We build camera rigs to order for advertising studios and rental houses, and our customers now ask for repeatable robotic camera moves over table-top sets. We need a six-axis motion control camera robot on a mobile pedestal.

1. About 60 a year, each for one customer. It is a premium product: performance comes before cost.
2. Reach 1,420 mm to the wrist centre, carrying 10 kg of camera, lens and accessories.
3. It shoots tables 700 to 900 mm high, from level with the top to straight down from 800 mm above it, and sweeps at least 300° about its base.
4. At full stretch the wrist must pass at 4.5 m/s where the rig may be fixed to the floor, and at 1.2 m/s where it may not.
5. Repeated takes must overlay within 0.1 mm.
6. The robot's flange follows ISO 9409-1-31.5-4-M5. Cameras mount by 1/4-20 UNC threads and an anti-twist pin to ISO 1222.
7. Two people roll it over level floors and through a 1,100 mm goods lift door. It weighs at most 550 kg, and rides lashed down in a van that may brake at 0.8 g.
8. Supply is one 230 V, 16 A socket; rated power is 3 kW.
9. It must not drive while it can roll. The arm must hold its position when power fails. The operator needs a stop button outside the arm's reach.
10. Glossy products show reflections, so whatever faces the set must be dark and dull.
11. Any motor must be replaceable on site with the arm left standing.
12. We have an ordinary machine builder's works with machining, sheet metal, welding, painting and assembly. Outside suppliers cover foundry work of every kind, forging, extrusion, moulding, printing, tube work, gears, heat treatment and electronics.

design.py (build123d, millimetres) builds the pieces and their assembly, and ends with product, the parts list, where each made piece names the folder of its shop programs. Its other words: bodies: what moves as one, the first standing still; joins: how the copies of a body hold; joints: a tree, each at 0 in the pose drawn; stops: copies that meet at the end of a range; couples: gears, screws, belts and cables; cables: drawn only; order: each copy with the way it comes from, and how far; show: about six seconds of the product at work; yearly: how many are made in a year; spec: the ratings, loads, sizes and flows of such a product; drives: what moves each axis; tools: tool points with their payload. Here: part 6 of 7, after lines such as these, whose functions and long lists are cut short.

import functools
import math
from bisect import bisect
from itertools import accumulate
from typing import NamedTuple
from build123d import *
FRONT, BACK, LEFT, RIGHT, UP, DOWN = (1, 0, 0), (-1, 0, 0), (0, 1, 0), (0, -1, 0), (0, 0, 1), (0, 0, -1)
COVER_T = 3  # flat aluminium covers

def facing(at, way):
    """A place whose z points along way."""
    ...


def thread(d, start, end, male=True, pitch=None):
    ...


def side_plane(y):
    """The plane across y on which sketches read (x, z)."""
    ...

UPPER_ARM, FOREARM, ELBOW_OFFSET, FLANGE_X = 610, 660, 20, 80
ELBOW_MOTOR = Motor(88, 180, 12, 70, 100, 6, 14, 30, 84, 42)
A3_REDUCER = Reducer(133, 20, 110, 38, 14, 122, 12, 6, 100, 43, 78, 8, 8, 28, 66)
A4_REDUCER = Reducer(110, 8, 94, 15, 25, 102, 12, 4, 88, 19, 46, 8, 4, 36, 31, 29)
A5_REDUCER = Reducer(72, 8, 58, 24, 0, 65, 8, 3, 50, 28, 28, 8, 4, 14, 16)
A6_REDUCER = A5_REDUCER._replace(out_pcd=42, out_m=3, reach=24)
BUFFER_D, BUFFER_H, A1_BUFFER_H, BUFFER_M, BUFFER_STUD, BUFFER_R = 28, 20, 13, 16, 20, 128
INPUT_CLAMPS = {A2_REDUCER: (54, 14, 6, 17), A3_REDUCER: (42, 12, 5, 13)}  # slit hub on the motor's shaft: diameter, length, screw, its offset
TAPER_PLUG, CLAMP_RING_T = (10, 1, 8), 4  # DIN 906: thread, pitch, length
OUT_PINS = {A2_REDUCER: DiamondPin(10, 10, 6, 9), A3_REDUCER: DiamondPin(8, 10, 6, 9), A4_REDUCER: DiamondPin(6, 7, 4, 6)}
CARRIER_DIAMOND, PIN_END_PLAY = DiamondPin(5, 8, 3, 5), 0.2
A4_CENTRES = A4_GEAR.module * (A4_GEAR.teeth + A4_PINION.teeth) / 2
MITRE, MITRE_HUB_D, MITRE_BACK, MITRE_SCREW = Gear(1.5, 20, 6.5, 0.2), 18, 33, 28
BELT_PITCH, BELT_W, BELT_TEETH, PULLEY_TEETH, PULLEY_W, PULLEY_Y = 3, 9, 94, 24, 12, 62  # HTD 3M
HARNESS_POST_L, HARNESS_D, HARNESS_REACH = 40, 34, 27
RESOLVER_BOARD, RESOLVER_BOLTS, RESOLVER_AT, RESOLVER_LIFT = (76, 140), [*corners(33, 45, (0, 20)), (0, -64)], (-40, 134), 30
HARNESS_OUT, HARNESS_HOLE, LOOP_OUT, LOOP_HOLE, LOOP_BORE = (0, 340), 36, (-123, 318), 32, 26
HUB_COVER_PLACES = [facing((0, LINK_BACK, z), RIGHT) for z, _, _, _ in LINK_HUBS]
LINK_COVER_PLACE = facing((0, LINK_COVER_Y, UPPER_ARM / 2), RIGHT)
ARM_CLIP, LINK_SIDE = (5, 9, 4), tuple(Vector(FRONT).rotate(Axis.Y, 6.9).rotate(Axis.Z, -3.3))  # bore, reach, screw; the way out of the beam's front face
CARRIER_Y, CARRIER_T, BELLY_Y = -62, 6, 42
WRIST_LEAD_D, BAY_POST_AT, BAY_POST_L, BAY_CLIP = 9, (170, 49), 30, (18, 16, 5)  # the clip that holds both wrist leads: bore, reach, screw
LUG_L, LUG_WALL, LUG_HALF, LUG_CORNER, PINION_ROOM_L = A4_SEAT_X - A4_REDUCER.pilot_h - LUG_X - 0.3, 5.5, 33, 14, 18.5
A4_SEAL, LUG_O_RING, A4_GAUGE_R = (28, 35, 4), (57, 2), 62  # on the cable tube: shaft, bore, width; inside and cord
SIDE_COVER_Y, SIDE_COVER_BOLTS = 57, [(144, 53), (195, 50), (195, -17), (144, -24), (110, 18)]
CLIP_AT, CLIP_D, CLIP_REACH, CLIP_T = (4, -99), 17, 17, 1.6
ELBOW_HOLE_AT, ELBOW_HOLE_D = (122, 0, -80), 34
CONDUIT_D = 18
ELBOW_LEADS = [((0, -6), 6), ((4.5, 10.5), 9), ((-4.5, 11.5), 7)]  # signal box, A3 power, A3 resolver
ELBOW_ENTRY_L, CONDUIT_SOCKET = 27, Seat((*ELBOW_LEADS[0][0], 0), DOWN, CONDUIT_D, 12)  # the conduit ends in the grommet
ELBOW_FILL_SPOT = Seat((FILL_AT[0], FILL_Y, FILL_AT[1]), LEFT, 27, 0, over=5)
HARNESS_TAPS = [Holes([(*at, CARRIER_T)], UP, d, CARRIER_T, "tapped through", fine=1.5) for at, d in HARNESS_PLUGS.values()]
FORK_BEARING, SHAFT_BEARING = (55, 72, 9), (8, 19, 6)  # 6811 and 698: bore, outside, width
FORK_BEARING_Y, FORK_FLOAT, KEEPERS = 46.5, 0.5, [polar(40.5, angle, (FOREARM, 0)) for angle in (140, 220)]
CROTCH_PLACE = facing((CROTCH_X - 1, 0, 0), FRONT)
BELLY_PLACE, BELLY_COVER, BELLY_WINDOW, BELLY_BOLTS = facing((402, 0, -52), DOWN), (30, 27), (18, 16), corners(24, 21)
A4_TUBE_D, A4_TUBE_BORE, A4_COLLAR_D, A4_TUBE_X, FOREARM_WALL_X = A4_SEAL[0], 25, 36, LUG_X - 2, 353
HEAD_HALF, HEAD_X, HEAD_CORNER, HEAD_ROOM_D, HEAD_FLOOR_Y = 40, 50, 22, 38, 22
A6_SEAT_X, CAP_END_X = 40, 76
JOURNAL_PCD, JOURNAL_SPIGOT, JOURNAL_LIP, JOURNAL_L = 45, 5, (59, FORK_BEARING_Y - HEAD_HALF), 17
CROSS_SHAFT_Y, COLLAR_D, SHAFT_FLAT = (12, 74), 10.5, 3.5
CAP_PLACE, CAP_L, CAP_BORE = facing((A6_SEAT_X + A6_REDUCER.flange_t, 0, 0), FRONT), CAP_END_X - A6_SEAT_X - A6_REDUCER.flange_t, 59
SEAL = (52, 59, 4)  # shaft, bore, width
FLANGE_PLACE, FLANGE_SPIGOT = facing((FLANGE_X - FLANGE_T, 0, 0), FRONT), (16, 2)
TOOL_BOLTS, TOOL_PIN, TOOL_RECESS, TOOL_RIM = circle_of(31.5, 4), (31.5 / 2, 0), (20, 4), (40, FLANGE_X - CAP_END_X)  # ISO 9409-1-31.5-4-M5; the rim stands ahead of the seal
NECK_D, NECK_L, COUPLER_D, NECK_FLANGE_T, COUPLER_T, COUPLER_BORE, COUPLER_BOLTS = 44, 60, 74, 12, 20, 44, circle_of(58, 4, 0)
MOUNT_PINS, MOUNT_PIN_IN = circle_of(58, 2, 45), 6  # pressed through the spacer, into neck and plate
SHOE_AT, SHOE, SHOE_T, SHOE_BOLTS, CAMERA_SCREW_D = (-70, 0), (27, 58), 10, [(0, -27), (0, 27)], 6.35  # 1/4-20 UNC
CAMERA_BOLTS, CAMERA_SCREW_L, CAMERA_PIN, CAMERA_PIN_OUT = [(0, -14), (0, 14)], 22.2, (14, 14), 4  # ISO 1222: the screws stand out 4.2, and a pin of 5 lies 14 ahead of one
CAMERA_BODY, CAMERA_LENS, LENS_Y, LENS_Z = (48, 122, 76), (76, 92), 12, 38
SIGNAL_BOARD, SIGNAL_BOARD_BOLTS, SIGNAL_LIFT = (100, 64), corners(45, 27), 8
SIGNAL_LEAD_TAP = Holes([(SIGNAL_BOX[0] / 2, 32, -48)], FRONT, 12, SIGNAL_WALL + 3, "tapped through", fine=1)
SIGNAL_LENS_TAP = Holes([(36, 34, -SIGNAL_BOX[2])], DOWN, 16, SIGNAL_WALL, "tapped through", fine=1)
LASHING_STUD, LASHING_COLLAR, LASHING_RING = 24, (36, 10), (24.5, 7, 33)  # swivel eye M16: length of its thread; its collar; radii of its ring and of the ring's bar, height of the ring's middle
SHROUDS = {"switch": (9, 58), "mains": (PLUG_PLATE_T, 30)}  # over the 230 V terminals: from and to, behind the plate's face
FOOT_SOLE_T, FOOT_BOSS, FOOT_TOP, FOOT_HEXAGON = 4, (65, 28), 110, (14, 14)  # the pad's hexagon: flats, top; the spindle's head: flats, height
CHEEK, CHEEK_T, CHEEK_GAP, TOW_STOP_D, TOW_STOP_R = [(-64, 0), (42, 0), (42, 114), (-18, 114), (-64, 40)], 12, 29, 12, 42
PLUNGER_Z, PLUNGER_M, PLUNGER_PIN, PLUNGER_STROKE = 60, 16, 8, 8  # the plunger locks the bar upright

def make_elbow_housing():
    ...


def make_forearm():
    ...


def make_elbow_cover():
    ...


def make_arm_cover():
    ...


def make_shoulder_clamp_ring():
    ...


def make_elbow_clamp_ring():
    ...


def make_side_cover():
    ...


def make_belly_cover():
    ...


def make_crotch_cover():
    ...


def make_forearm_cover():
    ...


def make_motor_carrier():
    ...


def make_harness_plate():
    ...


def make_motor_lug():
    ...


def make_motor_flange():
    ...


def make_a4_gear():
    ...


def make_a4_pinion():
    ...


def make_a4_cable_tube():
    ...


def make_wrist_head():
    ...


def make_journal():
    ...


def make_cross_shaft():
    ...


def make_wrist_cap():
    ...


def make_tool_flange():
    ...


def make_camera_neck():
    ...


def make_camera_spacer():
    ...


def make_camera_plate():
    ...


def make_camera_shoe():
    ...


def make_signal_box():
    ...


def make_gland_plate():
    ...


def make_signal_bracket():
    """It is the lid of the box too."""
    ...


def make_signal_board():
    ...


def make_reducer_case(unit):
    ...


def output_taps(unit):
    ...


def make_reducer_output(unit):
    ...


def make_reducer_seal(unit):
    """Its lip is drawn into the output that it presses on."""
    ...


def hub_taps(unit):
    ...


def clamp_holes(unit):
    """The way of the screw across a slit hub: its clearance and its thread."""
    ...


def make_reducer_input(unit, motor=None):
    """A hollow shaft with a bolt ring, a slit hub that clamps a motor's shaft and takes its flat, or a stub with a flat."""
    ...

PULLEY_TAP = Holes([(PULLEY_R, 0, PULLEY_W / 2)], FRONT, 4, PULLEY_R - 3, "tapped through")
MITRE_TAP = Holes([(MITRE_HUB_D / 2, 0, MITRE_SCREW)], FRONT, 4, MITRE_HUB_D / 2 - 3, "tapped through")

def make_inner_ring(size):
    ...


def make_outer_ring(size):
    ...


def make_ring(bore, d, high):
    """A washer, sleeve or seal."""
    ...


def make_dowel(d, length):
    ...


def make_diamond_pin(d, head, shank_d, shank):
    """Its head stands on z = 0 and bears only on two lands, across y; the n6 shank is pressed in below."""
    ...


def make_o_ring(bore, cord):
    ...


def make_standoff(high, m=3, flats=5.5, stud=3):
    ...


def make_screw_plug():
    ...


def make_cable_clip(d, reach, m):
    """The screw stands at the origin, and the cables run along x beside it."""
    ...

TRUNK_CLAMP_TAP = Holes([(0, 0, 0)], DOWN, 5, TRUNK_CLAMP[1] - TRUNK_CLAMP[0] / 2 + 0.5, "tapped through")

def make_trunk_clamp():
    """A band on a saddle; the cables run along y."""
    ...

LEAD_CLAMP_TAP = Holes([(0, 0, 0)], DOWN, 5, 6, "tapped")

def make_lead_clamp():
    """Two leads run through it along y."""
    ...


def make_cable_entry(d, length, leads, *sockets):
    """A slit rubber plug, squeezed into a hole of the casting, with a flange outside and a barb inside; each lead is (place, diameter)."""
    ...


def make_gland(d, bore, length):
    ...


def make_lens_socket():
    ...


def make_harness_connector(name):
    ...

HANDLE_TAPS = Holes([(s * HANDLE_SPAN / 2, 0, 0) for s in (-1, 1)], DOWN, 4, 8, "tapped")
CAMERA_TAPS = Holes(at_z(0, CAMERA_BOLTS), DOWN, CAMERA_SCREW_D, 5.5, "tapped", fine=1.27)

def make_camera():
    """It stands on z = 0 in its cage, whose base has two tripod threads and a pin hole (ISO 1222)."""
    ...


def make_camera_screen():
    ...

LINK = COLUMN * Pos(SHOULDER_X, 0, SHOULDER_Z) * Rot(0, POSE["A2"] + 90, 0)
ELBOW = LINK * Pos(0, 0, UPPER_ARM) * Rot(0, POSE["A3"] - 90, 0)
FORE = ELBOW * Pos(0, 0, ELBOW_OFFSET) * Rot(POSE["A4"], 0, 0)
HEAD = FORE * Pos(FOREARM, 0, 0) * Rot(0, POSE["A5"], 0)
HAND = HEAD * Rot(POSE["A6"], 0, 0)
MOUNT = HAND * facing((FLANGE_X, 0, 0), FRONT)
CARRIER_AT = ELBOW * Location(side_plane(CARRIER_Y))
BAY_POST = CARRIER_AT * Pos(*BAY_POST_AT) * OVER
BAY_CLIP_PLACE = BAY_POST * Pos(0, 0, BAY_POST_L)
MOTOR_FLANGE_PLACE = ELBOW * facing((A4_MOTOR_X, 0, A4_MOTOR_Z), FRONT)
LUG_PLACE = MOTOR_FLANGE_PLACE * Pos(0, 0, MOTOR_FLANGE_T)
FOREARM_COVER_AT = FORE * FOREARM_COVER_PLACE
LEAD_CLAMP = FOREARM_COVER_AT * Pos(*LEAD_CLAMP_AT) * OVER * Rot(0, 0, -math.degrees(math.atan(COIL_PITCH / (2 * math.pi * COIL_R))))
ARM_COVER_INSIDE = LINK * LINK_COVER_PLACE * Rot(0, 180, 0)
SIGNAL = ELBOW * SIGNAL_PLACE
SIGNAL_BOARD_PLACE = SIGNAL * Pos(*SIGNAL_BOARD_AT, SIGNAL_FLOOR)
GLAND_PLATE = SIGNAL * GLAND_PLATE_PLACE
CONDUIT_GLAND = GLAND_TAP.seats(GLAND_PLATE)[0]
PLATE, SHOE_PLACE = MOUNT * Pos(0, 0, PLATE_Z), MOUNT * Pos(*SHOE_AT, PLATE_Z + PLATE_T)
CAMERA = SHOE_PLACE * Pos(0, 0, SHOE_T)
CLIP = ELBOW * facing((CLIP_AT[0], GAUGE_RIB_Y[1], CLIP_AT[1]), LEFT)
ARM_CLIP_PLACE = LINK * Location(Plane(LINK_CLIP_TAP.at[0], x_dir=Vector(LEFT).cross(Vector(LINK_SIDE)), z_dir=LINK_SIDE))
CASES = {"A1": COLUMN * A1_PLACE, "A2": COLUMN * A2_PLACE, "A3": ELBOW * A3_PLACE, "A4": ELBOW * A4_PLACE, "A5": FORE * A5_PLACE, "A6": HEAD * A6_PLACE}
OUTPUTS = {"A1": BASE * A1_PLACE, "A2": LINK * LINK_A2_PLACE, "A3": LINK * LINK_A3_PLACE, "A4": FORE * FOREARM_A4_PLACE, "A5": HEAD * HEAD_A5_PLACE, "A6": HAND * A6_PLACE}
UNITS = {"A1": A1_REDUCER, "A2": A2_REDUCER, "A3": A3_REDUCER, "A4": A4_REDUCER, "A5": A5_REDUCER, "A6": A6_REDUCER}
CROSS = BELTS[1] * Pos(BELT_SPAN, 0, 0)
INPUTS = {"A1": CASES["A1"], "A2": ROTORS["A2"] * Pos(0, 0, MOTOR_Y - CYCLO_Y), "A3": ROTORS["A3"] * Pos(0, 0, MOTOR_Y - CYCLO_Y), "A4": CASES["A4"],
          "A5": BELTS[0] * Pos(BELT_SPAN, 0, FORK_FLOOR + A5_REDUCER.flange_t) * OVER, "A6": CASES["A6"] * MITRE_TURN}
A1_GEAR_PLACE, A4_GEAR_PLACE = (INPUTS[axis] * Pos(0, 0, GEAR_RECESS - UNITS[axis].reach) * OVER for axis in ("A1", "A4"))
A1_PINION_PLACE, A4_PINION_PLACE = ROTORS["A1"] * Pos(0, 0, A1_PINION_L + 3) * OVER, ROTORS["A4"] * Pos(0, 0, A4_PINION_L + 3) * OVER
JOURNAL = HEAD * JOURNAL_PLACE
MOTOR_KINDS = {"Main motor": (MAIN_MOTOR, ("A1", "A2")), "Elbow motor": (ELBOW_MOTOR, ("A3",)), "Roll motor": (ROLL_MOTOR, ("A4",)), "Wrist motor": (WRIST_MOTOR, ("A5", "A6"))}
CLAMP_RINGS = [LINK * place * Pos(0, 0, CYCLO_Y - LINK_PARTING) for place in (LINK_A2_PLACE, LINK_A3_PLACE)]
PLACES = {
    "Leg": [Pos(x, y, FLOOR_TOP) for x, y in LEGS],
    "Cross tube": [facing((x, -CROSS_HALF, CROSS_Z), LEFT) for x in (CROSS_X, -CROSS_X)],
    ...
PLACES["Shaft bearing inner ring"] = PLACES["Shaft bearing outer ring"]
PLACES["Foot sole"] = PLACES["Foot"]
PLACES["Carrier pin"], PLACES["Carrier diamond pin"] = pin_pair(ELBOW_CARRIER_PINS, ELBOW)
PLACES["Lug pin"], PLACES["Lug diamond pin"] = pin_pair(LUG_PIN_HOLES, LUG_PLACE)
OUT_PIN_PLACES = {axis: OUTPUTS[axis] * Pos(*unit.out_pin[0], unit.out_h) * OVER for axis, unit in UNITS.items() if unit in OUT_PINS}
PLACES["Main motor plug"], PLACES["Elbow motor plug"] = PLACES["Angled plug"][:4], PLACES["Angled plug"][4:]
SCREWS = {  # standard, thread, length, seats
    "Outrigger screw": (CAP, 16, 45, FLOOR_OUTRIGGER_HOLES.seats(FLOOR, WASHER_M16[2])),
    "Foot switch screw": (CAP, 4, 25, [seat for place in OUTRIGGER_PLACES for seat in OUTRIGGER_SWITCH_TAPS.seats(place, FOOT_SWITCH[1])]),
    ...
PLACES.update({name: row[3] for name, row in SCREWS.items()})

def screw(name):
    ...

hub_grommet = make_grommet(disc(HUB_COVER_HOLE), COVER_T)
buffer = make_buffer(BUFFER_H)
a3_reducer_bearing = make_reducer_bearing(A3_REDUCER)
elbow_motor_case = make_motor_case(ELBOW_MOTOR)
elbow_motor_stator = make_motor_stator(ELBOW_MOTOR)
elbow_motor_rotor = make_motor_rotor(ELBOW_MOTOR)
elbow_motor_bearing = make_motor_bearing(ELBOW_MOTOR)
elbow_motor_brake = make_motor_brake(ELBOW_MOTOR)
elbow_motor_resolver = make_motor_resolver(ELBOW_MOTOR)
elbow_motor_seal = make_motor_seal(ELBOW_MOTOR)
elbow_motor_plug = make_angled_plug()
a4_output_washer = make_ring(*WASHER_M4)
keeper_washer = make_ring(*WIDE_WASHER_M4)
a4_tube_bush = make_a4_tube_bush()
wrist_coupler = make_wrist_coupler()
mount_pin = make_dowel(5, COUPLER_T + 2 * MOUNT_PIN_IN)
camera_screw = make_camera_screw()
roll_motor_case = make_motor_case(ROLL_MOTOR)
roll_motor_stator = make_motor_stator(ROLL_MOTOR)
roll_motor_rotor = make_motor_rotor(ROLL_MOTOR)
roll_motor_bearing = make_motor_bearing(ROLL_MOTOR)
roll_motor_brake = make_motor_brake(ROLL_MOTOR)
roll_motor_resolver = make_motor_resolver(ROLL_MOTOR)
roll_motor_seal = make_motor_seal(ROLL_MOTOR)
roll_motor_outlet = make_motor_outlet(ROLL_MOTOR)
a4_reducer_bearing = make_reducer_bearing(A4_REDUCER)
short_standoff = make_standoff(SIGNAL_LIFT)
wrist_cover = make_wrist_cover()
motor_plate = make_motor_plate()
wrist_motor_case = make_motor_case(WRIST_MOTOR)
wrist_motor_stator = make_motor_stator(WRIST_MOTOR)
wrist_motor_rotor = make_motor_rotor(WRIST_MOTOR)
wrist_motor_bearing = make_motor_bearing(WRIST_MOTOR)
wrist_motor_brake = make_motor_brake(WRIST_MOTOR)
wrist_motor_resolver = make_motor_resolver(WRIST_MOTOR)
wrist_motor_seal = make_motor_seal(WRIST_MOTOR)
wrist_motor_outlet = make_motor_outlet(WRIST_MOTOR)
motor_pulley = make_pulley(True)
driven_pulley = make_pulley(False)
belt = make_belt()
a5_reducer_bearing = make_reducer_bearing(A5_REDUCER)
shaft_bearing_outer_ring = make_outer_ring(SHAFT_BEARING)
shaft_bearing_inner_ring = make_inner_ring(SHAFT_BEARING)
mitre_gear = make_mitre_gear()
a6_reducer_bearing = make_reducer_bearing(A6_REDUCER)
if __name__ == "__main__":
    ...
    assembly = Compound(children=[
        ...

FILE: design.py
        LINK * HUB_COVER_PLACES[1] * make_elbow_cover(),  # Elbow cover-1
        LINK * LINK_COVER_PLACE * make_arm_cover(),  # Arm cover-1
        ARM_COVER_INSIDE * make_trunk_clamp(),  # Trunk clamp-1
        ARM_CLIP_PLACE * make_cable_clip(*ARM_CLIP),  # Arm clip-1
        *[place * screw("Arm clip screw") for place in PLACES["Arm clip screw"]],  # Arm clip screw
        *[place * screw("Trunk clamp screw") for place in PLACES["Trunk clamp screw"]],  # Trunk clamp screw
        CLAMP_RINGS[0] * make_shoulder_clamp_ring(),  # Shoulder clamp ring-1
        CLAMP_RINGS[1] * make_elbow_clamp_ring(),  # Elbow clamp ring-1
        *[place * hub_grommet for place in PLACES["Hub grommet"]],  # Hub grommet
        *[place * buffer for place in PLACES["Buffer"]],  # Buffer
        *[place * screw("Hub cover screw") for place in PLACES["Hub cover screw"]],  # Hub cover screw
        *[place * screw("Arm cover screw") for place in PLACES["Arm cover screw"]],  # Arm cover screw
        *[place * screw("A3 output screw") for place in PLACES["A3 output screw"]],  # A3 output screw
        *[place * screw("A3 clamp screw") for place in PLACES["A3 clamp screw"]],  # A3 clamp screw
        OUT_PIN_PLACES["A3"] * make_diamond_pin(*OUT_PINS[A3_REDUCER]),  # A3 output pin-1
        ELBOW * make_elbow_housing(),  # Elbow housing-1
        CASES["A3"] * make_reducer_case(A3_REDUCER),  # A3 reducer case-1
        OUTPUTS["A3"] * make_reducer_output(A3_REDUCER),  # A3 reducer output-1
        INPUTS["A3"] * make_reducer_input(A3_REDUCER, ELBOW_MOTOR),  # A3 reducer input-1
        *[place * a3_reducer_bearing for place in PLACES["A3 reducer bearing"]],  # A3 reducer bearing
        CASES["A3"] * make_reducer_seal(A3_REDUCER),  # A3 reducer seal-1
        *[place * elbow_motor_case for place in PLACES["Elbow motor case"]],  # Elbow motor case
        *[place * elbow_motor_stator for place in PLACES["Elbow motor stator"]],  # Elbow motor stator
        *[place * elbow_motor_rotor for place in PLACES["Elbow motor rotor"]],  # Elbow motor rotor
        *[place * elbow_motor_bearing for place in PLACES["Elbow motor bearing"]],  # Elbow motor bearing
        *[place * elbow_motor_brake for place in PLACES["Elbow motor brake"]],  # Elbow motor brake
        *[place * elbow_motor_resolver for place in PLACES["Elbow motor resolver"]],  # Elbow motor resolver
        *[place * elbow_motor_seal for place in PLACES["Elbow motor seal"]],  # Elbow motor seal
        *[place * elbow_motor_plug for place in PLACES["Elbow motor plug"]],  # Elbow motor plug
        CARRIER_AT * make_motor_carrier(),  # Motor carrier-1
        CARRIER_AT * make_harness_plate(),  # Harness plate-1

        BAY_POST * make_standoff(BAY_POST_L, BAY_CLIP[2], 8, CARRIER_T),  # Bay post-1
        BAY_CLIP_PLACE * make_cable_clip(*BAY_CLIP),  # Bay clip-1
        MOTOR_FLANGE_PLACE * make_motor_flange(),  # Motor flange-1
        *[place * screw("Harness plate screw") for place in PLACES["Harness plate screw"]],  # Harness plate screw
        *[place * screw("Bay clip screw") for place in PLACES["Bay clip screw"]],  # Bay clip screw
        *[place * screw("Motor flange screw") for place in PLACES["Motor flange screw"]],  # Motor flange screw
        *[place * screw("Spare screw") for place in PLACES["Spare screw"]],  # Spare screw
        *[place * screw("Carrier earth screw") for place in PLACES["Carrier earth screw"]],  # Carrier earth screw
        LUG_PLACE * make_motor_lug(),  # Motor lug-1
        PLACES["Lug pin"][0] * make_dowel(5, 12),  # Lug pin-1
        PLACES["Lug diamond pin"][0] * make_diamond_pin(*CARRIER_DIAMOND),  # Lug diamond pin-1
        LUG_PLACE * Pos(0, A4_CENTRES) * make_ring(*A4_SEAL),  # A4 tube seal-1
        LUG_PLACE * Pos(0, A4_CENTRES, LUG_L - 0.5) * make_o_ring(*LUG_O_RING),  # Lug O-ring-1
        PLACES["Carrier pin"][0] * make_dowel(5, 12),  # Carrier pin-1
        PLACES["Carrier diamond pin"][0] * make_diamond_pin(*CARRIER_DIAMOND),  # Carrier diamond pin-1
        HARNESS_TAPS[0].seats(CARRIER_AT)[0] * make_harness_connector("power"),  # Harness connector-1
        HARNESS_TAPS[1].seats(CARRIER_AT)[0] * make_harness_connector("signal"),  # Signal connector-1
        *[place * roll_motor_case for place in PLACES["Roll motor case"]],  # Roll motor case
        *[place * roll_motor_stator for place in PLACES["Roll motor stator"]],  # Roll motor stator
        *[place * roll_motor_rotor for place in PLACES["Roll motor rotor"]],  # Roll motor rotor
        *[place * roll_motor_bearing for place in PLACES["Roll motor bearing"]],  # Roll motor bearing
        *[place * roll_motor_brake for place in PLACES["Roll motor brake"]],  # Roll motor brake
        *[place * roll_motor_resolver for place in PLACES["Roll motor resolver"]],  # Roll motor resolver
        *[place * roll_motor_seal for place in PLACES["Roll motor seal"]],  # Roll motor seal
        *[place * roll_motor_outlet for place in PLACES["Roll motor outlet"]],  # Roll motor outlet
        A4_PINION_PLACE * make_a4_pinion(),  # A4 pinion-1
        A4_GEAR_PLACE * make_a4_gear(),  # A4 gear-1
        CASES["A4"] * make_reducer_case(A4_REDUCER),  # A4 reducer case-1
        OUTPUTS["A4"] * make_reducer_output(A4_REDUCER),  # A4 reducer output-1
        INPUTS["A4"] * make_reducer_input(A4_REDUCER),  # A4 reducer input-1
        *[place * a4_reducer_bearing for place in PLACES["A4 reducer bearing"]],  # A4 reducer bearing
        CASES["A4"] * make_reducer_seal(A4_REDUCER),  # A4 reducer seal-1
        ELBOW * Location(side_plane(SIDE_COVER_Y + COVER_T)) * make_side_cover(),  # Side cover-1
        ELBOW * facing(ELBOW_FILL_SPOT.at, LEFT) * make_screw_plug(),  # Grease plug-1
        CLIP * make_cable_clip(CLIP_D, CLIP_REACH, 5),  # Cable clip-1
        ELBOW * Pos(*ELBOW_HOLE_AT) * make_cable_entry(ELBOW_HOLE_D, ELBOW_ENTRY_L, ELBOW_LEADS, CONDUIT_SOCKET),  # Elbow grommet-1
        *[place * screw("A3 case screw") for place in PLACES["A3 case screw"]],  # A3 case screw
        *[place * screw("A3 motor screw") for place in PLACES["A3 motor screw"]],  # A3 motor screw
        *[place * screw("Carrier screw") for place in PLACES["Carrier screw"]],  # Carrier screw
        *[place * screw("Lug screw") for place in PLACES["Lug screw"]],  # Lug screw
        *[place * screw("A4 motor screw") for place in PLACES["A4 motor screw"]],  # A4 motor screw
        *[place * screw("A4 pinion screw") for place in PLACES["A4 pinion screw"]],  # A4 pinion screw
        *[place * screw("A4 gear screw") for place in PLACES["A4 gear screw"]],  # A4 gear screw
        *[place * screw("A4 case screw") for place in PLACES["A4 case screw"]],  # A4 case screw
        *[place * screw("Side cover screw") for place in PLACES["Side cover screw"]],  # Side cover screw
        *[place * screw("Clip screw") for place in PLACES["Clip screw"]],  # Clip screw
        SIGNAL * make_signal_bracket(),  # Signal bracket-1
        SIGNAL * make_signal_box(),  # Signal box-1
        *[place * short_standoff for place in PLACES["Short standoff"]],  # Short standoff
        SIGNAL_BOARD_PLACE * Pos(0, 0, SIGNAL_LIFT) * make_signal_board(),  # Signal board-1
        CONDUIT_GLAND * make_gland(25, CONDUIT_D, 40),  # Conduit gland-1
        GLAND_PLATE * make_gland_plate(),  # Gland plate-1
        *[place * screw("Gland plate screw") for place in PLACES["Gland plate screw"]],  # Gland plate screw
        SIGNAL_LEAD_TAP.seats(SIGNAL)[0] * make_gland(12, 5, 16),  # Lead gland-1
        SIGNAL_LENS_TAP.seats(SIGNAL)[0] * make_lens_socket(),  # Lens socket-1
        *[place * screw("Bracket screw") for place in PLACES["Bracket screw"]],  # Bracket screw
        *[place * screw("Signal box screw") for place in PLACES["Signal box screw"]],  # Signal box screw
        *[place * screw("Signal board screw") for place in PLACES["Signal board screw"]],  # Signal board screw
        FORE * make_forearm(),  # Forearm-1
        FORE * facing((A4_TUBE_X, 0, 0), FRONT) * make_a4_cable_tube(),  # A4 cable tube-1
        FORE * CROTCH_PLACE * make_crotch_cover(),  # Crotch cover-1
        FORE * BELLY_PLACE * make_belly_cover(),  # Belly cover-1
        FOREARM_COVER_AT * make_forearm_cover(),  # Forearm cover-1
        LEAD_CLAMP * make_lead_clamp(),  # Lead clamp-1
        *[place * a4_tube_bush for place in PLACES["A4 tube bush"]],  # A4 tube bush
        *[place * keeper_washer for place in PLACES["Keeper washer"]],  # Keeper washer
        *[place * screw("Forearm cover screw") for place in PLACES["Forearm cover screw"]],  # Forearm cover screw
        *[place * screw("Lead clamp screw") for place in PLACES["Lead clamp screw"]],  # Lead clamp screw
        *[place * screw("Keeper screw") for place in PLACES["Keeper screw"]],  # Keeper screw
        *[place * wrist_cover for place in PLACES["Wrist cover"]],  # Wrist cover
        *[place * motor_plate for place in PLACES["Motor plate"]],  # Motor plate
        *[place * wrist_motor_case for place in PLACES["Wrist motor case"]],  # Wrist motor case
        *[place * wrist_motor_stator for place in PLACES["Wrist motor stator"]],  # Wrist motor stator
        *[place * wrist_motor_rotor for place in PLACES["Wrist motor rotor"]],  # Wrist motor rotor
        *[place * wrist_motor_bearing for place in PLACES["Wrist motor bearing"]],  # Wrist motor bearing
        *[place * wrist_motor_brake for place in PLACES["Wrist motor brake"]],  # Wrist motor brake
        *[place * wrist_motor_resolver for place in PLACES["Wrist motor resolver"]],  # Wrist motor resolver
        *[place * wrist_motor_seal for place in PLACES["Wrist motor seal"]],  # Wrist motor seal
        *[place * wrist_motor_outlet for place in PLACES["Wrist motor outlet"]],  # Wrist motor outlet
        *[place * motor_pulley for place in PLACES["Motor pulley"]],  # Motor pulley
        *[place * driven_pulley for place in PLACES["Driven pulley"]],  # Driven pulley
        *[place * belt for place in PLACES["Belt"]],  # Belt
        CASES["A5"] * make_reducer_case(A5_REDUCER),  # A5 reducer case-1
        OUTPUTS["A5"] * make_reducer_output(A5_REDUCER),  # A5 reducer output-1
        INPUTS["A5"] * make_reducer_input(A5_REDUCER),  # A5 reducer input-1
        *[place * a5_reducer_bearing for place in PLACES["A5 reducer bearing"]],  # A5 reducer bearing
        CASES["A5"] * make_reducer_seal(A5_REDUCER),  # A5 reducer seal-1
        FORE * facing((FOREARM, -FORK_BEARING_Y, 0), RIGHT) * make_outer_ring(FORK_BEARING),  # Fork bearing outer ring-1
        JOURNAL * Pos(0, 0, JOURNAL_LIP[1]) * make_inner_ring(FORK_BEARING),  # Fork bearing inner ring-1
        *[place * screw("A4 output screw") for place in PLACES["A4 output screw"]],  # A4 output screw
        *[place * a4_output_washer for place in PLACES["A4 output washer"]],  # A4 output washer
        OUT_PIN_PLACES["A4"] * make_diamond_pin(*OUT_PINS[A4_REDUCER]),  # A4 output pin-1
        *[place * wrist_coupler for place in PLACES["Wrist coupler"]],  # Wrist coupler
        *[place * screw("Crotch cover screw") for place in PLACES["Crotch cover screw"]],  # Crotch cover screw
        *[place * screw("Belly cover screw") for place in PLACES["Belly cover screw"]],  # Belly cover screw
        *[place * screw("Wrist motor screw") for place in PLACES["Wrist motor screw"]],  # Wrist motor screw
        *[place * screw("Motor plate screw") for place in PLACES["Motor plate screw"]],  # Motor plate screw
        *[place * screw("Pulley screw") for place in PLACES["Pulley screw"]],  # Pulley screw
        *[place * screw("Wrist cover screw") for place in PLACES["Wrist cover screw"]],  # Wrist cover screw
        *[place * screw("A5 case screw") for place in PLACES["A5 case screw"]],  # A5 case screw
        HEAD * make_wrist_head(),  # Wrist head-1
        JOURNAL * make_journal(),  # Journal-1
        CROSS * make_cross_shaft(),  # Cross shaft-1
        *[place * shaft_bearing_outer_ring for place in PLACES["Shaft bearing outer ring"]],  # Shaft bearing outer ring
        *[place * shaft_bearing_inner_ring for place in PLACES["Shaft bearing inner ring"]],  # Shaft bearing inner ring
        JOURNAL * Pos(0, 0, JOURNAL_L) * make_ring(8.1, COLLAR_D, PULLEY_Y - HEAD_HALF - JOURNAL_L),  # Shaft spacer-1
        *[place * mitre_gear for place in PLACES["Mitre gear"]],  # Mitre gear
        HEAD * facing((MITRE_BACK, 0, 0), FRONT) * make_ring(8.1, 12, A6_SEAT_X - MITRE_BACK),  # Mitre spacer-1
        CASES["A6"] * make_reducer_case(A6_REDUCER),  # A6 reducer case-1
        OUTPUTS["A6"] * make_reducer_output(A6_REDUCER),  # A6 reducer output-1
        INPUTS["A6"] * make_reducer_input(A6_REDUCER),  # A6 reducer input-1
        *[place * a6_reducer_bearing for place in PLACES["A6 reducer bearing"]],  # A6 reducer bearing
        CASES["A6"] * make_reducer_seal(A6_REDUCER),  # A6 reducer seal-1
        HEAD * CAP_PLACE * make_wrist_cap(),  # Wrist cap-1
        HEAD * CAP_PLACE * Pos(0, 0, CAP_L - SEAL[2]) * make_ring(*SEAL),  # Flange seal-1
        HAND * FLANGE_PLACE * make_tool_flange(),  # Tool flange-1
        *[place * screw("A5 output screw") for place in PLACES["A5 output screw"]],  # A5 output screw
        *[place * screw("Journal screw") for place in PLACES["Journal screw"]],  # Journal screw
        *[place * screw("Mitre screw") for place in PLACES["Mitre screw"]],  # Mitre screw
        *[place * screw("Cap screw") for place in PLACES["Cap screw"]],  # Cap screw
        *[place * screw("Flange screw") for place in PLACES["Flange screw"]],  # Flange screw
        MOUNT * Pos(*TOOL_PIN, 0) * make_diamond_pin(5, 6, 5, 6),  # Flange pin-1
        MOUNT * make_camera_neck(),  # Camera neck-1
        MOUNT * Pos(0, 0, NECK_L) * make_camera_spacer(),  # Camera spacer-1
        PLATE * make_camera_plate(),  # Camera plate-1
        SHOE_PLACE * make_camera_shoe(),  # Camera shoe-1
        *[place * camera_screw for place in PLACES["Camera screw"]],  # Camera screw
        *[place * mount_pin for place in PLACES["Mount pin"]],  # Mount pin
        SHOE_PLACE * Pos(*CAMERA_PIN, SHOE_T + CAMERA_PIN_OUT - 12) * make_dowel(5, 12),  # Camera pin-1
        CAMERA * make_camera(),  # Camera-1
        CAMERA * facing((-CAMERA_BODY[0] / 2, 19, 32), BACK) * make_camera_screen(),  # Camera screen-1
        *[place * screw("Neck screw") for place in PLACES["Neck screw"]],  # Neck screw
        *[place * screw("Camera plate screw") for place in PLACES["Camera plate screw"]],  # Camera plate screw
        *[place * screw("Shoe screw") for place in PLACES["Shoe screw"]],  # Shoe screw
    ])


# ================================================================ the product
def copies(*names):
    """Every copy of the pieces named; a name that ends in its number stands for that copy alone."""
    return [copy for name in names for copy in ([name] if name[-1].isdigit() else [f"{name}-{k + 1}" for k in range(len(PLACES.get(name, [0])))])]


def some(name, *numbers):
    return [f"{name}-{k}" for k in numbers]


def spot(frame, *at):
    return [round(v, 4) for v in (frame * Pos(*at)).position]


def way(frame, direction=UP):
    return [round(v, 6) for v in (frame * Pos(*direction)).position - frame.position]


def motor_copies(axis, fixed=True):
    """The parts of one motor that stand still, or its rotor."""
    kind, (motor, axes) = next((kind, row) for kind, row in MOTOR_KINDS.items() if axis in row[1])
    k = axes.index(axis) + 1
    if not fixed:
        return [f"{kind} rotor-{k}"]
    leads = some(f"{kind} plug", 2 * k - 1, 2 * k) if motor.square > 60 else [f"{kind} outlet-{k}"]
    return [f"{kind} {part}-{k}" for part in ("case", "stator", "brake", "resolver", "seal")] + some(f"{kind} bearing", 2 * k - 1, 2 * k) + leads


def case_copies(axis):
    return copies(*(f"{axis} reducer {part}" for part in ("case", "bearing", "seal")))


def whole_motor(axis):
    return motor_copies(axis) + motor_copies(axis, False)


def whole_reducer(axis):
    return case_copies(axis) + copies(f"{axis} reducer output", f"{axis} reducer input")


BLACK, ANODISED, STEEL = "#1f1f22 paint", "black anodised", "blackened steel"
MADE = {  # material, finish: pieces
    ("ductile iron", BLACK): ["Base", "Column"],
    ("aluminium A356", BLACK): ["Upper arm", "Elbow housing", "Forearm"],
    ("mild steel S235", BLACK): ["Floor plate", "Top plate", "Leg", "Cross tube", "Tube end", "Panel boss", "Panel post", "Hitch socket", "Outrigger", "Ballast plate",
                                 "Castor seat", "Breaker plate", "Tow tongue", "Tow cheek", "Hanger block", "Lid block"],
    ("structural steel S355", BLACK): ["Stop pin", "Tow knuckle", "Pole foot", "Pole collar", "Tow pole", "Pole head"],
    ("mild steel S235", "#3a3a3d paint"): ["Handlebar"],
    ("steel DC01", BLACK): ["Side panel", "Rear panel", "Front panel", "Corner facet", "Hatch", "Connector plate", "Base panel", "Base lid", "Cable guard", "Hanger plate"],
    ("steel DC01", STEEL): ["Motor plate"],
    ("aluminium 5052-H32", BLACK): ["Shoulder cover", "Elbow cover", "Arm cover", "Side cover", "Belly cover", "Forearm cover", "Crotch cover", "Signal bracket", "Gland plate"],
    ("aluminium 6061-T6", ANODISED): ["Motor carrier", "Harness plate", "Wrist head", "Wrist cap", "Signal box", "Camera neck", "Camera spacer", "Camera plate", "Camera shoe"],
    ("aluminium 6061-T6", "aluminium"): ["Motor lug", "Motor flange", "Journal"],
    ("alloy steel 42CrMo4", "bright steel"): ["A1 gear", "A1 pinion", "A4 gear", "A4 pinion"],
    ("steel C45", STEEL): ["Cross shaft", "Tool flange", "A1 cable tube", "A4 cable tube", "Shoulder clamp ring", "Elbow clamp ring"],
    ("PA12", BLACK): ["Wrist cover"],
    ("FR4", "green plastic"): ["Resolver board", "Signal board"],
}


def bought(name, material, finish, grams, *threads, **more):
    return {"bought": name, "material": material, "finish": finish, "grams": round(grams, 1), **({"threads": list(threads)} if threads else {}), **more}


def stub(d, length, pitch=None):
    return thread(d, (0, 0, 0), (0, 0, -length), True, pitch)


# The resolvers have one pole pair and 160 ohm or more at 10 kHz, and return half their excitation: the resolver board's gain is set for these
MOTOR_DATA = {"Main motor": ("servo motor 110 mm, 2 kW, 5.5 N m, up to 4500 rpm, with shaft seal, resolver (ratio 0.5, 160 ohm) and 24 V brake of 5.5 N m", 7500),
              "Elbow motor": ("servo motor 88 mm, 1 kW, 2.9 N m, up to 5000 rpm, with shaft seal, resolver (ratio 0.5, 160 ohm) and 24 V brake of 2.9 N m", 4500),
              "Roll motor": ("servo motor 52 mm, 300 W, 0.6 N m, up to 5000 rpm, with shaft seal, resolver (ratio 0.5, 160 ohm) and 24 V brake of 0.6 N m", 1300),
              "Wrist motor": ("servo motor 40 mm, 200 W, 0.4 N m, up to 6500 rpm, with shaft seal, resolver (ratio 0.5, 160 ohm) and 24 V brake of 0.4 N m", 520)}
MOTOR_PARTS = {"case": ("aluminium", "#141416 paint", 0.3), "stator": ("copper and electrical steel", "copper", 0.32), "rotor": ("steel", "bright steel", 0.2),
               "brake": ("steel", "zinc steel", 0.11), "resolver": ("copper and electrical steel", "brass", 0.02), "seal": ("rubber NBR", "black rubber", 0.0005)}
REDUCER_DATA = {"A1": ("cycloidal reducer, hollow, 32.5 to 1, 490 N m, bore 46", 32.5, 15000), "A2": ("cycloidal reducer, 121 to 1, 780 N m", 121, 9000),
                "A3": ("cycloidal reducer, 108 to 1, 245 N m", 108, 3800), "A4": ("strain wave reducer, hollow, size 25, 50 to 1, 39 N m, crossed rollers 85 for 258 N m of tilt, bore 29", 50, 2050),
                "A5": ("strain wave reducer, size 17, high torque, 120 to 1, 31 N m", 120, 550), "A6": ("strain wave reducer, size 17, 50 to 1, 21 N m", 50, 550)}
REDUCER_PARTS = {"case": ("alloy steel", STEEL, 0.38), "output": ("alloy steel", "bright steel", 0.47), "input": ("alloy steel", "bright steel", 0.06),
                 "bearing": ("bearing steel", "ground steel", 0.04), "seal": ("rubber NBR", "black rubber", 0.005)}

pieces = {name: {"folder": name.lower().replace(" ", "_"), "material": material, "finish": finish} for (material, finish), names in MADE.items() for name in names}
pieces.update({name: {"bought": f"{standard} M{m}x{length}", "finish": STEEL} for name, (standard, m, length, _) in SCREWS.items()})
for name in ("Frame earth screw", "Carrier earth screw"):  # these lie inside
    pieces[name]["finish"] = "zinc steel"
for kind, (name, grams) in MOTOR_DATA.items():
    pieces.update({f"{kind} {part}": bought(name, material, finish, grams * share) for part, (material, finish, share) in MOTOR_PARTS.items()})
    motor = MOTOR_KINDS[kind][0]
    large = motor.square > 60
    pieces[f"{kind} bearing"] = bought(name, "bearing steel", "bright steel", 0.012 * motor.shaft ** 2 * motor.flange_t)
    pieces[f"{kind} {'plug' if large else 'outlet'}"] = bought(name, "zinc", BLACK if large else "black plastic", 110 if large else 8)
for axis, (name, _, grams) in REDUCER_DATA.items():
    pieces.update({f"{axis} reducer {part}": bought(name, material, finish, grams * share) for part, (material, finish, share) in REDUCER_PARTS.items()})
    pieces[f"{axis} reducer output"]["threads"] = output_taps(UNITS[axis]).threads()
    if UNITS[axis].bore:
        pieces[f"{axis} reducer input"]["threads"] = hub_taps(UNITS[axis]).threads()
    elif UNITS[axis] in INPUT_CLAMPS:
        pieces[f"{axis} reducer input"]["threads"] = clamp_holes(UNITS[axis])[1].threads()

CASTOR, HINGE_UNIT = "swivel castor, top plate 100 x 84, 75 x 46 cast nylon on ball bearings, 350 kg", "cranked torque hinge 50 x 40, 0.8 N m, stop at 90 degrees, stainless"
BRAKED_CASTOR = "swivel castor with a fixed pedal that locks wheel and swivel, top plate 100 x 84, 75 x 46 polyurethane on ball bearings, 300 kg"
FOOT_SWITCH_UNIT = "safety limit switch 60 x 30 x 18 with roller lever, 2 NC, positive opening, 24 V 3 A, on its lead"
FOOT_UNIT = "levelling foot M20 x 70, base 115 with a hexagon of 65 and a bonded non-slip rubber sole, 1500 kg"
MAINS, DATA = "circular mains connector M20, locking, 2 poles and earth, 250 V 20 A, with finger-proof shroud", "square data connector 26 x 26 with locking lever, bush M20, 12 poles, screened"
MIDDLE, SMALL = "circular connector M16, locking, 8 poles, 5 A, with a keying of its own", "circular connector M12, keyed, 4 poles"
HEAVY, SWITCH = "heavy-duty motor connector, 6 x 3 phases 20 A and 6 brakes, with locking lever", "rotary main switch 22 mm, 2 poles, 250 V 20 A, with finger-proof shroud"
STOP, CAMERA_UNIT = "emergency stop station 68 x 68, 40 mm head, latching, 2 NC, 24 V 3 A, on 10 m of lead", "mirrorless camera with zoom lens, in a cage, 8.4 V"
PLUNGER_UNIT = "indexing plunger M16 x 1.5, hardened pin 8, stroke 8, with spring and knob"
THIN = "thin section ball bearing 6811, 55 x 72 x 9, sealed"
SEALED = "ball bearing 698-2RS C3, 8 x 19 x 6, sealed"  # C3 play, as both rings are pressed; its lips keep the mitre gears' grease off the A6 belt
pieces.update({
    "Foot": bought(FOOT_UNIT, "steel", STEEL, 1600, thread(20, (0, 0, FOOT_BOSS[1]), (0, 0, FOOT_TOP - FOOT_HEXAGON[1]))),
    "Foot sole": bought(FOOT_UNIT, "rubber NBR", "black rubber", 48),
    "Foot nut": {"bought": "ISO4035 M20", "finish": STEEL},
    "Lashing eye": bought("swivel eye bolt M16 x 24, 1 t in any direction, black", "alloy steel", STEEL, 280, stub(16, LASHING_STUD)),
    "Outrigger washer": {"bought": "ISO7089 M16", "finish": STEEL},
    "Base washer": {"bought": "ISO7089 M16", "finish": STEEL},
    "Pole nut": {"bought": "ISO7040 M5", "finish": STEEL},
    "Pole ring": bought("shim ring DIN 988, 18 x 25 x 1.5", "steel", "bright steel", 2.8),
    "Keeper washer": bought("large or penny washer ISO7093 M4, 12 x 1, zinc steel", "steel", "zinc steel", 0.8),
    "Foot switch": bought(FOOT_SWITCH_UNIT, "zinc", "black plastic", 115),
    "Foot switch lever": bought(FOOT_SWITCH_UNIT, "steel", "zinc steel", 12),
    "Floor gland": bought("cable gland M12 x 1.5, cable 3 to 6 mm", "PA6", "black plastic", 4, stub(12, 7, 1.5)),
    "Pivot washer": bought("hardened washer 13 x 30 x 3, DIN 6340", "hardened steel", STEEL, 13.5),
    "Friction washer": bought("friction washer 13 x 44 x 2, brake lining", "friction lining", "dark grey plastic", 5),
    "Disc spring": bought("disc spring DIN 2093 A, 25 x 12.2 x 1.5, 2930 N, free height 2.05", "spring steel", STEEL, 4.4),
    "Pivot bush": bought("plain bush 12 x 20 x 15, sintered bronze", "bronze", "bronze", 21),
    "Cheek bush": bought("plain bush 12 x 20 x 12, sintered bronze", "bronze", "bronze", 17),
    "Connector plate nut": {"bought": "ISO10511 M4"},
    "Hinge nut": {"bought": "ISO10511 M3"},
    "Hatch nut": {"bought": "ISO10511 M3"},
    "Earth nut": {"bought": "ISO4032 M6"},
    "Pivot nut": {"bought": "ISO7040 M12"},
    "Base pin": {"bought": "ISO2338 10x24"},
    "Carrier pin": {"bought": "ISO2338 5x12"},
    "Diamond pin": bought("diamond locating pin DIN 6321 C, 10 x 24, hardened", "hardened steel", "ground steel", 12),
    "Lug pin": {"bought": "ISO2338 5x12"},
    "Camera pin": {"bought": "ISO2338 5x12"},
    "Mount pin": {"bought": f"ISO2338 5x{COUPLER_T + 2 * MOUNT_PIN_IN}"},
    "Flange pin": bought("diamond locating pin 5 x 12, n6 shank, hardened", "hardened steel", "ground steel", 1.5),
    **{name: bought("diamond locating pin, head 5 x 8, shank 3 n6, hardened", "hardened steel", "ground steel", 1) for name in ("Carrier diamond pin", "Lug diamond pin")},
    "A2 output pin": bought("diamond locating pin DIN 6321 C, 10 x 10, shank 6 n6, hardened", "hardened steel", "ground steel", 5.7),
    "A3 output pin": bought("diamond locating pin DIN 6321 C, 8 x 10, shank 6 n6, hardened", "hardened steel", "ground steel", 4.4),
    "A4 output pin": bought("diamond locating pin DIN 6321 C, 6 x 7, shank 4 n6, hardened", "hardened steel", "ground steel", 1.5),
    "A4 output washer": {"bought": "ISO7089 M4"},
    "Lug O-ring": {"bought": "ORING {}x{}".format(*LUG_O_RING)},
    "A1 tube seal": bought("lip seal 40 x 62 x 7, NBR", "rubber NBR", "black rubber", 18),
    "A4 tube seal": bought("lip seal 28 x 35 x 4, NBR", "rubber NBR", "black rubber", 2),
    "A4 tube bush": bought("flanged plastic bush 23 x 25 x 11, lip rounded", "PA6", "black plastic", 1.2),
    "A1 tube bush": bought("flanged plastic bush 36 x 40 x 11, lip rounded", "PA6", "black plastic", 3.5),
    "Oil plug washer": bought("sealing washer DIN 7603 A, 12 x 16 x 1.5, soft copper", "copper", "copper", 1.1),
    "Oil plug": bought("screw plug DIN908 M12x1.5, steel, hexagon socket 6", "mild steel S235", STEEL, 13.4, stub(12, 12, 1.5)),
    "Taper plug": bought("taper screw plug DIN906 M10x1, steel, hexagon socket 5", "mild steel S235", STEEL, 4, stub(TAPER_PLUG[0], TAPER_PLUG[2], TAPER_PLUG[1])),
    "Mitre spacer": bought("spacer sleeve 8 x 12 x 7, steel", "steel", "bright steel", 3.4),
    "Wrist coupler": bought("angled hybrid motor plug 13 mm, keyed, latching, 4 poles 6 A and 8 signal poles, with cord grip, crimped on its cable", "PA6", "black plastic", 9),
    "Lead clamp": bought("twin cable clamp 2 x 9 mm, lined, on a saddle with M5 insert", "PA6", "black plastic", 4, *LEAD_CLAMP_TAP.threads()),
    "Bay post": bought("male-female hexagon standoff M5 x 30 + 6, steel", "steel", "zinc steel", 12, stub(5, CARRIER_T), thread(5, (0, 0, BAY_POST_L), (0, 0, BAY_POST_L - 10), False)),
    "Bay clip": bought("P-clip 18 mm, band 12 wide, steel, lined, M5", "steel", "zinc steel", 10),
    "Trunk clamp": bought("cable clamp 27 mm, band on a saddle with M5 insert", "PA6", "black plastic", 5, *TRUNK_CLAMP_TAP.threads()),
    "Shaft bearing outer ring": bought(SEALED, "bearing steel", "ground steel", 5.3),
    "Shaft bearing inner ring": bought(SEALED, "bearing steel", "ground steel", 2),
    "Fork bearing outer ring": bought(THIN, "bearing steel", "ground steel", 48),
    "Fork bearing inner ring": bought(THIN, "bearing steel", "ground steel", 35),
    "Shaft spacer": bought("spacer sleeve 8 x 10.5 x 5, steel", "steel", "bright steel", 1.4),
    "Flange seal": bought("lip seal 52 x 59 x 4, NBR", "rubber NBR", "black rubber", 3),
    "Motor pulley": bought("timing pulley HTD 3M, 24 teeth, 9 mm belt, bore 8, two flanges", "aluminium 6061", "aluminium", 10, *PULLEY_TAP.threads()),
    "Driven pulley": bought("timing pulley HTD 3M, 24 teeth, 9 mm belt, bore 8, plain", "aluminium 6061", "aluminium", 9, *PULLEY_TAP.threads()),
    "Belt": bought(f"timing belt round-tooth 3 mm, 9 wide, endless, {BELT_TEETH * BELT_PITCH} long, {BELT_TEETH} teeth", "rubber", "black rubber", 5.4, flexible=True),
    "Mitre gear": bought("mitre gear module 1.5, 20 teeth, bore 8, hardened", "hardened steel", "bright steel", 48, *MITRE_TAP.threads()),
    "Castor fork": bought(CASTOR, "steel", BLACK, 900),
    "Castor wheel": bought(CASTOR, "nylon", "black plastic", 230),
    "Braked castor fork": bought(BRAKED_CASTOR, "steel", BLACK, 1050),
    "Braked castor wheel": bought(BRAKED_CASTOR, "polyurethane on nylon", "black plastic", 240),
    "Fixed leaf": bought(HINGE_UNIT, "stainless steel 304", "stainless steel", 22),
    "Moving leaf": bought(HINGE_UNIT, "stainless steel 304", "stainless steel", 15),
    "Handle": bought("bow handle 96 x 38, bar 8, M4", "stainless steel 304", "chrome", 60, *HANDLE_TAPS.threads()),
    "Plunger body": bought(PLUNGER_UNIT, "steel", STEEL, 36, stub(PLUNGER_M, CHEEK_T, 1.5)),
    "Plunger pin": bought(PLUNGER_UNIT, "hardened steel", "black plastic", 20),
    "Bar plug": bought("domed tube plug for tube dia. 22 x 2.5", "LDPE", "#3a3a3d plastic", 4),

    "Hanger washer": bought("large or penny washer M8, 24 x 1.5, black steel", "steel", STEEL, 4.7),
    "Slot grommet": bought("oval rubber grommet 118 x 42, panel 2", "rubber", "black rubber", 10),
    "Hub grommet": bought("slit rubber grommet, hole 44, bore 40, panel 3", "rubber", "black rubber", 6),
    "Column grommet": bought("slit cable entry grommet, hole 36, two cables", "rubber", "black rubber", 22),
    "Elbow grommet": bought("slit cable entry grommet, hole 34, three cables, socket for conduit 18", "rubber", "black rubber", 23),
    "A1 buffer": bought("stop buffer 28 x 13 on a steel pin, stud M16 x 20, class 10.9", "polyurethane on steel", "black plastic", 62, stub(BUFFER_M, BUFFER_STUD)),
    "Buffer": bought("stop buffer 28 x 20 on a steel pin, stud M16 x 20, class 10.9", "polyurethane on steel", "black plastic", 80, stub(BUFFER_M, BUFFER_STUD)),
    "Grease plug": bought("screw plug DIN908 M12x1.5, steel, hexagon socket 6", "mild steel S235", STEEL, 13.4, stub(12, 12, 1.5)),
    "Cable clip": bought("P-clip 17 mm, band 12 wide, steel, M5", "steel", STEEL, 8),
    "Arm clip": bought("P-clip 5 mm, band 10 wide, M4", "PA6", "black plastic", 1),
    "Dust skirt": bought("ribbed rubber strip 8 x 2.5, self-adhesive, 865 long", "rubber", "black rubber", 17),
    "Gauge cap": bought("protective plug with grip 16 x 28, for a hole of 6", "LDPE", "black plastic", 5.4),
    "Long standoff": bought("male-female hexagon standoff M3 x 30 + 3, brass", "brass", "brass", 6.4, stub(3, 3), thread(3, (0, 0, RESOLVER_LIFT), (0, 0, RESOLVER_LIFT - 6), False)),
    "Short standoff": bought("male-female hexagon standoff M3 x 8 + 3, brass", "brass", "brass", 1.6, stub(3, 3), thread(3, (0, 0, SIGNAL_LIFT), (0, 0, SIGNAL_LIFT - 6), False)),
    "Controller": bought("robot controller 230 V 16 A: six servo drives 20 A peak, brake outputs, contactor, safety board, 24 V buffer for 2 s and fan", "steel", "dark grey paint", 14000),
    "Supply": bought("enclosed power supply 230 V to 24 V 150 W, fused, with mounting ears", "aluminium", "aluminium", 480),
    "Main switch": bought(SWITCH, "zinc", "chrome", 45, stub(22, 14, 1)),
    "Main switch nut": bought(SWITCH, "brass", "nickel", 12, thread(22, (0, 0, 0), (0, 0, 6), False, 1)),
    "Main switch knob": bought(SWITCH, "PA6", "#c8202e plastic", 6),
    "Switch shroud": bought(SWITCH, "PA6", "black plastic", 12, thread(22, (0, 0, -SHROUDS["switch"][0]), (0, 0, -SHROUDS["switch"][0] - 5), False, 1)),
    "Mains shroud": bought(MAINS, "PA6", "black plastic", 6, thread(20, (0, 0, -SHROUDS["mains"][0]), (0, 0, -SHROUDS["mains"][0] - 5), False, 1)),
    "Stop button": bought(STOP, "PA6", "yellow plastic", 190),
    "Stop button head": bought(STOP, "PA6", "red plastic", 14),
    "Stop terminal": bought("panel terminal block, 4 poles, 24 V, bush M16", "PA6", "#6fc26a plastic", 16, stub(16, 10, 1)),
    "Data socket": bought(DATA, "brass", "nickel", 30, stub(20, 12, 1)),
    "Data plug": bought(DATA, "zinc", BLACK, 110),
    "Mains socket": bought(MAINS, "brass", "nickel", 30, stub(20, 12, 1)),
    "Mains plug": bought(MAINS, "PA6", "black plastic", 50),
    "Breaker": bought("residual current circuit breaker with overload, 2 poles, 230 V C16, 30 mA type B, enclosed, with mounting ears", "PA6", "grey plastic", 300),
    "Harness post": bought("male-female hexagon standoff M6 x 40 + 9, steel", "steel", "zinc steel", 26, stub(6, 9), thread(6, (0, 0, HARNESS_POST_L), (0, 0, HARNESS_POST_L - 12), False)),
    "Harness clip": bought("P-clip 34 mm, band 14 wide, steel, lined, M6", "steel", "zinc steel", 20),
    "Socket": bought(MIDDLE, "brass", "nickel", 20, stub(16, 12, 1)),
    "Network socket": bought(MIDDLE, "brass", "nickel", 26, stub(16, 12, 1)),
    "Plug": bought(MIDDLE, "PA6", "black plastic", 22),
    "Pendant cap": bought(MIDDLE, "PA6", "#e8b91c plastic", 4),
    "Small socket": bought(SMALL, "brass", "nickel", 12, stub(12, 12, 1)),
    "Mastering cap": bought(SMALL, "brass", "nickel", 10),
    "Motor socket": bought(HEAVY, "aluminium", BLACK, 220),
    "Motor plug": bought(HEAVY, "aluminium", BLACK, 380),
    "Option module": bought("panel connector module for 24 V inputs and outputs", "PA6", "black plastic", 90),
    "Earth terminal": bought("ring terminal M6, 6 mm2", "copper", "tin", 3),
    "Harness connector": bought("bulkhead motor connector M32, keyed, 24 poles, 630 V 10 A, crimp contacts, with its plug", "aluminium", ANODISED, 80, stub(32, CARRIER_T + 10, 1.5)),
    "Signal connector": bought("bulkhead signal connector M25, keyed, screened, 32 poles, 3 A, crimp contacts, with its plug", "aluminium", ANODISED, 50, stub(25, CARRIER_T + 10, 1.5)),
    "Conduit gland": bought("brass conduit gland M25 x 1.5, conduit 18 mm", "brass", BLACK, 120, stub(25, 7, 1.5)),
    "Loop gland": bought("low split cable gland M32 x 1.5 with an insert for four leads", "PA6", "black plastic", 16, stub(LOOP_HOLE, 7, 1.5)),
    "Lead gland": bought("cable gland M12 x 1, cable 3 to 5 mm", "PA6", "black plastic", 5, stub(12, 7, 1)),
    "Lens socket": bought("lens motor socket 12 V 2 A and RS-485 in a housing, bush M16", "PA6", "black plastic", 40, stub(16, 8, 1)),
    "Camera screw": bought("camera screw 1/4-20 UNC x 7/8", "stainless steel 304", "stainless steel", 9, stub(CAMERA_SCREW_D, CAMERA_SCREW_L, 1.27)),
    "Camera": bought(CAMERA_UNIT, "magnesium", "#18181a plastic", 1300, *CAMERA_TAPS.threads()),
    "Camera screen": bought(CAMERA_UNIT, "glass", "#5a4690 plastic", 30),
})

bodies = {
    "pedestal": copies("Floor plate"),
    "column": copies("Column", "A1 cable tube", "A1 tube bush", "Oil plug washer", "Oil plug", "Taper plug-1", "Cable guard", "Guard screw", "Gauge screw", "Gauge cap", "Dust skirt", "Column earth screw",
                     "Loop gland", "Column grommet", "A1 case screw", "A2 case screw", "A1 motor screw", "A2 motor screw")
    + case_copies("A1") + case_copies("A2") + motor_copies("A1") + motor_copies("A2"),
    "upper arm": copies("Upper arm", "Shoulder cover", "Elbow cover", "Arm cover", "Hub grommet", "Buffer", "Hub cover screw", "Arm cover screw",
                        "A2 reducer output", "A3 reducer output", "A2 output screw", "A3 output screw", "A2 output pin", "A3 output pin",
                        "Shoulder clamp ring", "Elbow clamp ring", "Trunk clamp", "Trunk clamp screw", "Arm clip", "Arm clip screw", "Taper plug-4"),
    "elbow": copies("Elbow housing", "A3 case screw", "A3 motor screw", "Motor carrier", "Motor lug", "Carrier pin", "Carrier diamond pin", "Harness connector", "Carrier screw", "Lug screw",
                    "A4 motor screw", "A4 case screw", "Side cover", "Side cover screw", "Grease plug", "Elbow grommet", "Cable clip", "Clip screw", "Signal bracket", "Signal box", "Short standoff",
                    "Signal board", "Gland plate", "Gland plate screw", "Conduit gland", "Lead gland", "Lens socket", "Bracket screw", "Signal box screw", "Signal board screw",
                    "Signal connector", "Earth terminal-5", "Carrier earth screw", "Lug pin", "Lug diamond pin", "Lug O-ring", "A4 tube seal", "Taper plug-2", "Spare screw",
                    "Harness plate", "Harness plate screw", "Bay post", "Bay clip", "Bay clip screw", "Motor flange", "Motor flange screw", "Wrist coupler-1")
    + case_copies("A3") + case_copies("A4") + motor_copies("A3") + motor_copies("A4"),
    "forearm": copies("Forearm", "A4 reducer output", "A4 output screw", "A4 cable tube", "Crotch cover", "Crotch cover screw", "Belly cover", "Belly cover screw", "Wrist cover",
                      "Wrist cover screw", "Motor plate", "Motor plate screw", "Wrist motor screw", "Belt", "A5 case screw", "Fork bearing outer ring",
                      "A4 output washer", "A4 output pin", "A4 tube bush", "Forearm cover", "Forearm cover screw", "Lead clamp", "Lead clamp screw", "Keeper washer", "Keeper screw",
                      *some("Wrist coupler", 2, 3))
    + case_copies("A5") + motor_copies("A5") + motor_copies("A6"),
    "head": copies("Wrist head", "A5 reducer output", "A5 output screw", "Journal", "Journal screw", "Fork bearing inner ring", "Shaft bearing outer ring", "Wrist cap", "Cap screw",
                   "Flange seal") + case_copies("A6"),
    "flange": copies("Tool flange", "A6 reducer output", "Flange screw", "Flange pin", "Camera neck", "Neck screw", "Camera spacer", "Camera plate", "Camera plate screw",
                     "Camera shoe", "Shoe screw", "Camera screw", "Camera", "Camera screen", "Mount pin", "Camera pin"),
    "A1 input": copies("A1 reducer input", "A1 gear", "A1 gear screw"),
    "A1 rotor": copies("Main motor rotor-1", "A1 pinion", "A1 pinion screw"),
    "A2 rotor": copies("Main motor rotor-2", "A2 reducer input", "A2 clamp screw"),
    "A3 rotor": copies("Elbow motor rotor", "A3 reducer input", "A3 clamp screw"),
    "A4 input": copies("A4 reducer input", "A4 gear", "A4 gear screw"),
    "A4 rotor": copies("Roll motor rotor", "A4 pinion", "A4 pinion screw"),
    "A5 input": copies("A5 reducer input", "Driven pulley-1", "Pulley screw-3"),
    "A5 rotor": copies("Wrist motor rotor-1", "Motor pulley-1", "Pulley screw-1"),
    "A6 input": copies("A6 reducer input", "Mitre gear-2", "Mitre screw-2", "Mitre spacer"),
    "cross shaft": copies("Cross shaft", "Mitre gear-1", "Mitre screw-1", "Shaft bearing inner ring", "Shaft spacer", "Driven pulley-2", "Pulley screw-4"),
    "A6 rotor": copies("Wrist motor rotor-2", "Motor pulley-2", "Pulley screw-2"),
    "plunger": copies("Plunger pin"),
    "hatch": copies("Hatch", "Moving leaf", "Hatch screw", "Hatch nut", "Handle", "Handle screw"),
    "tow bar": copies("Tow knuckle", "Pole foot", "Pole collar", "Tow pole", "Pole ring", "Pole head", "Pole screw", "Pole nut",
                      "Hanger block", "Hanger plate", "Hanger washer", "Hanger screw", "Handlebar", "Bar plug"),
}
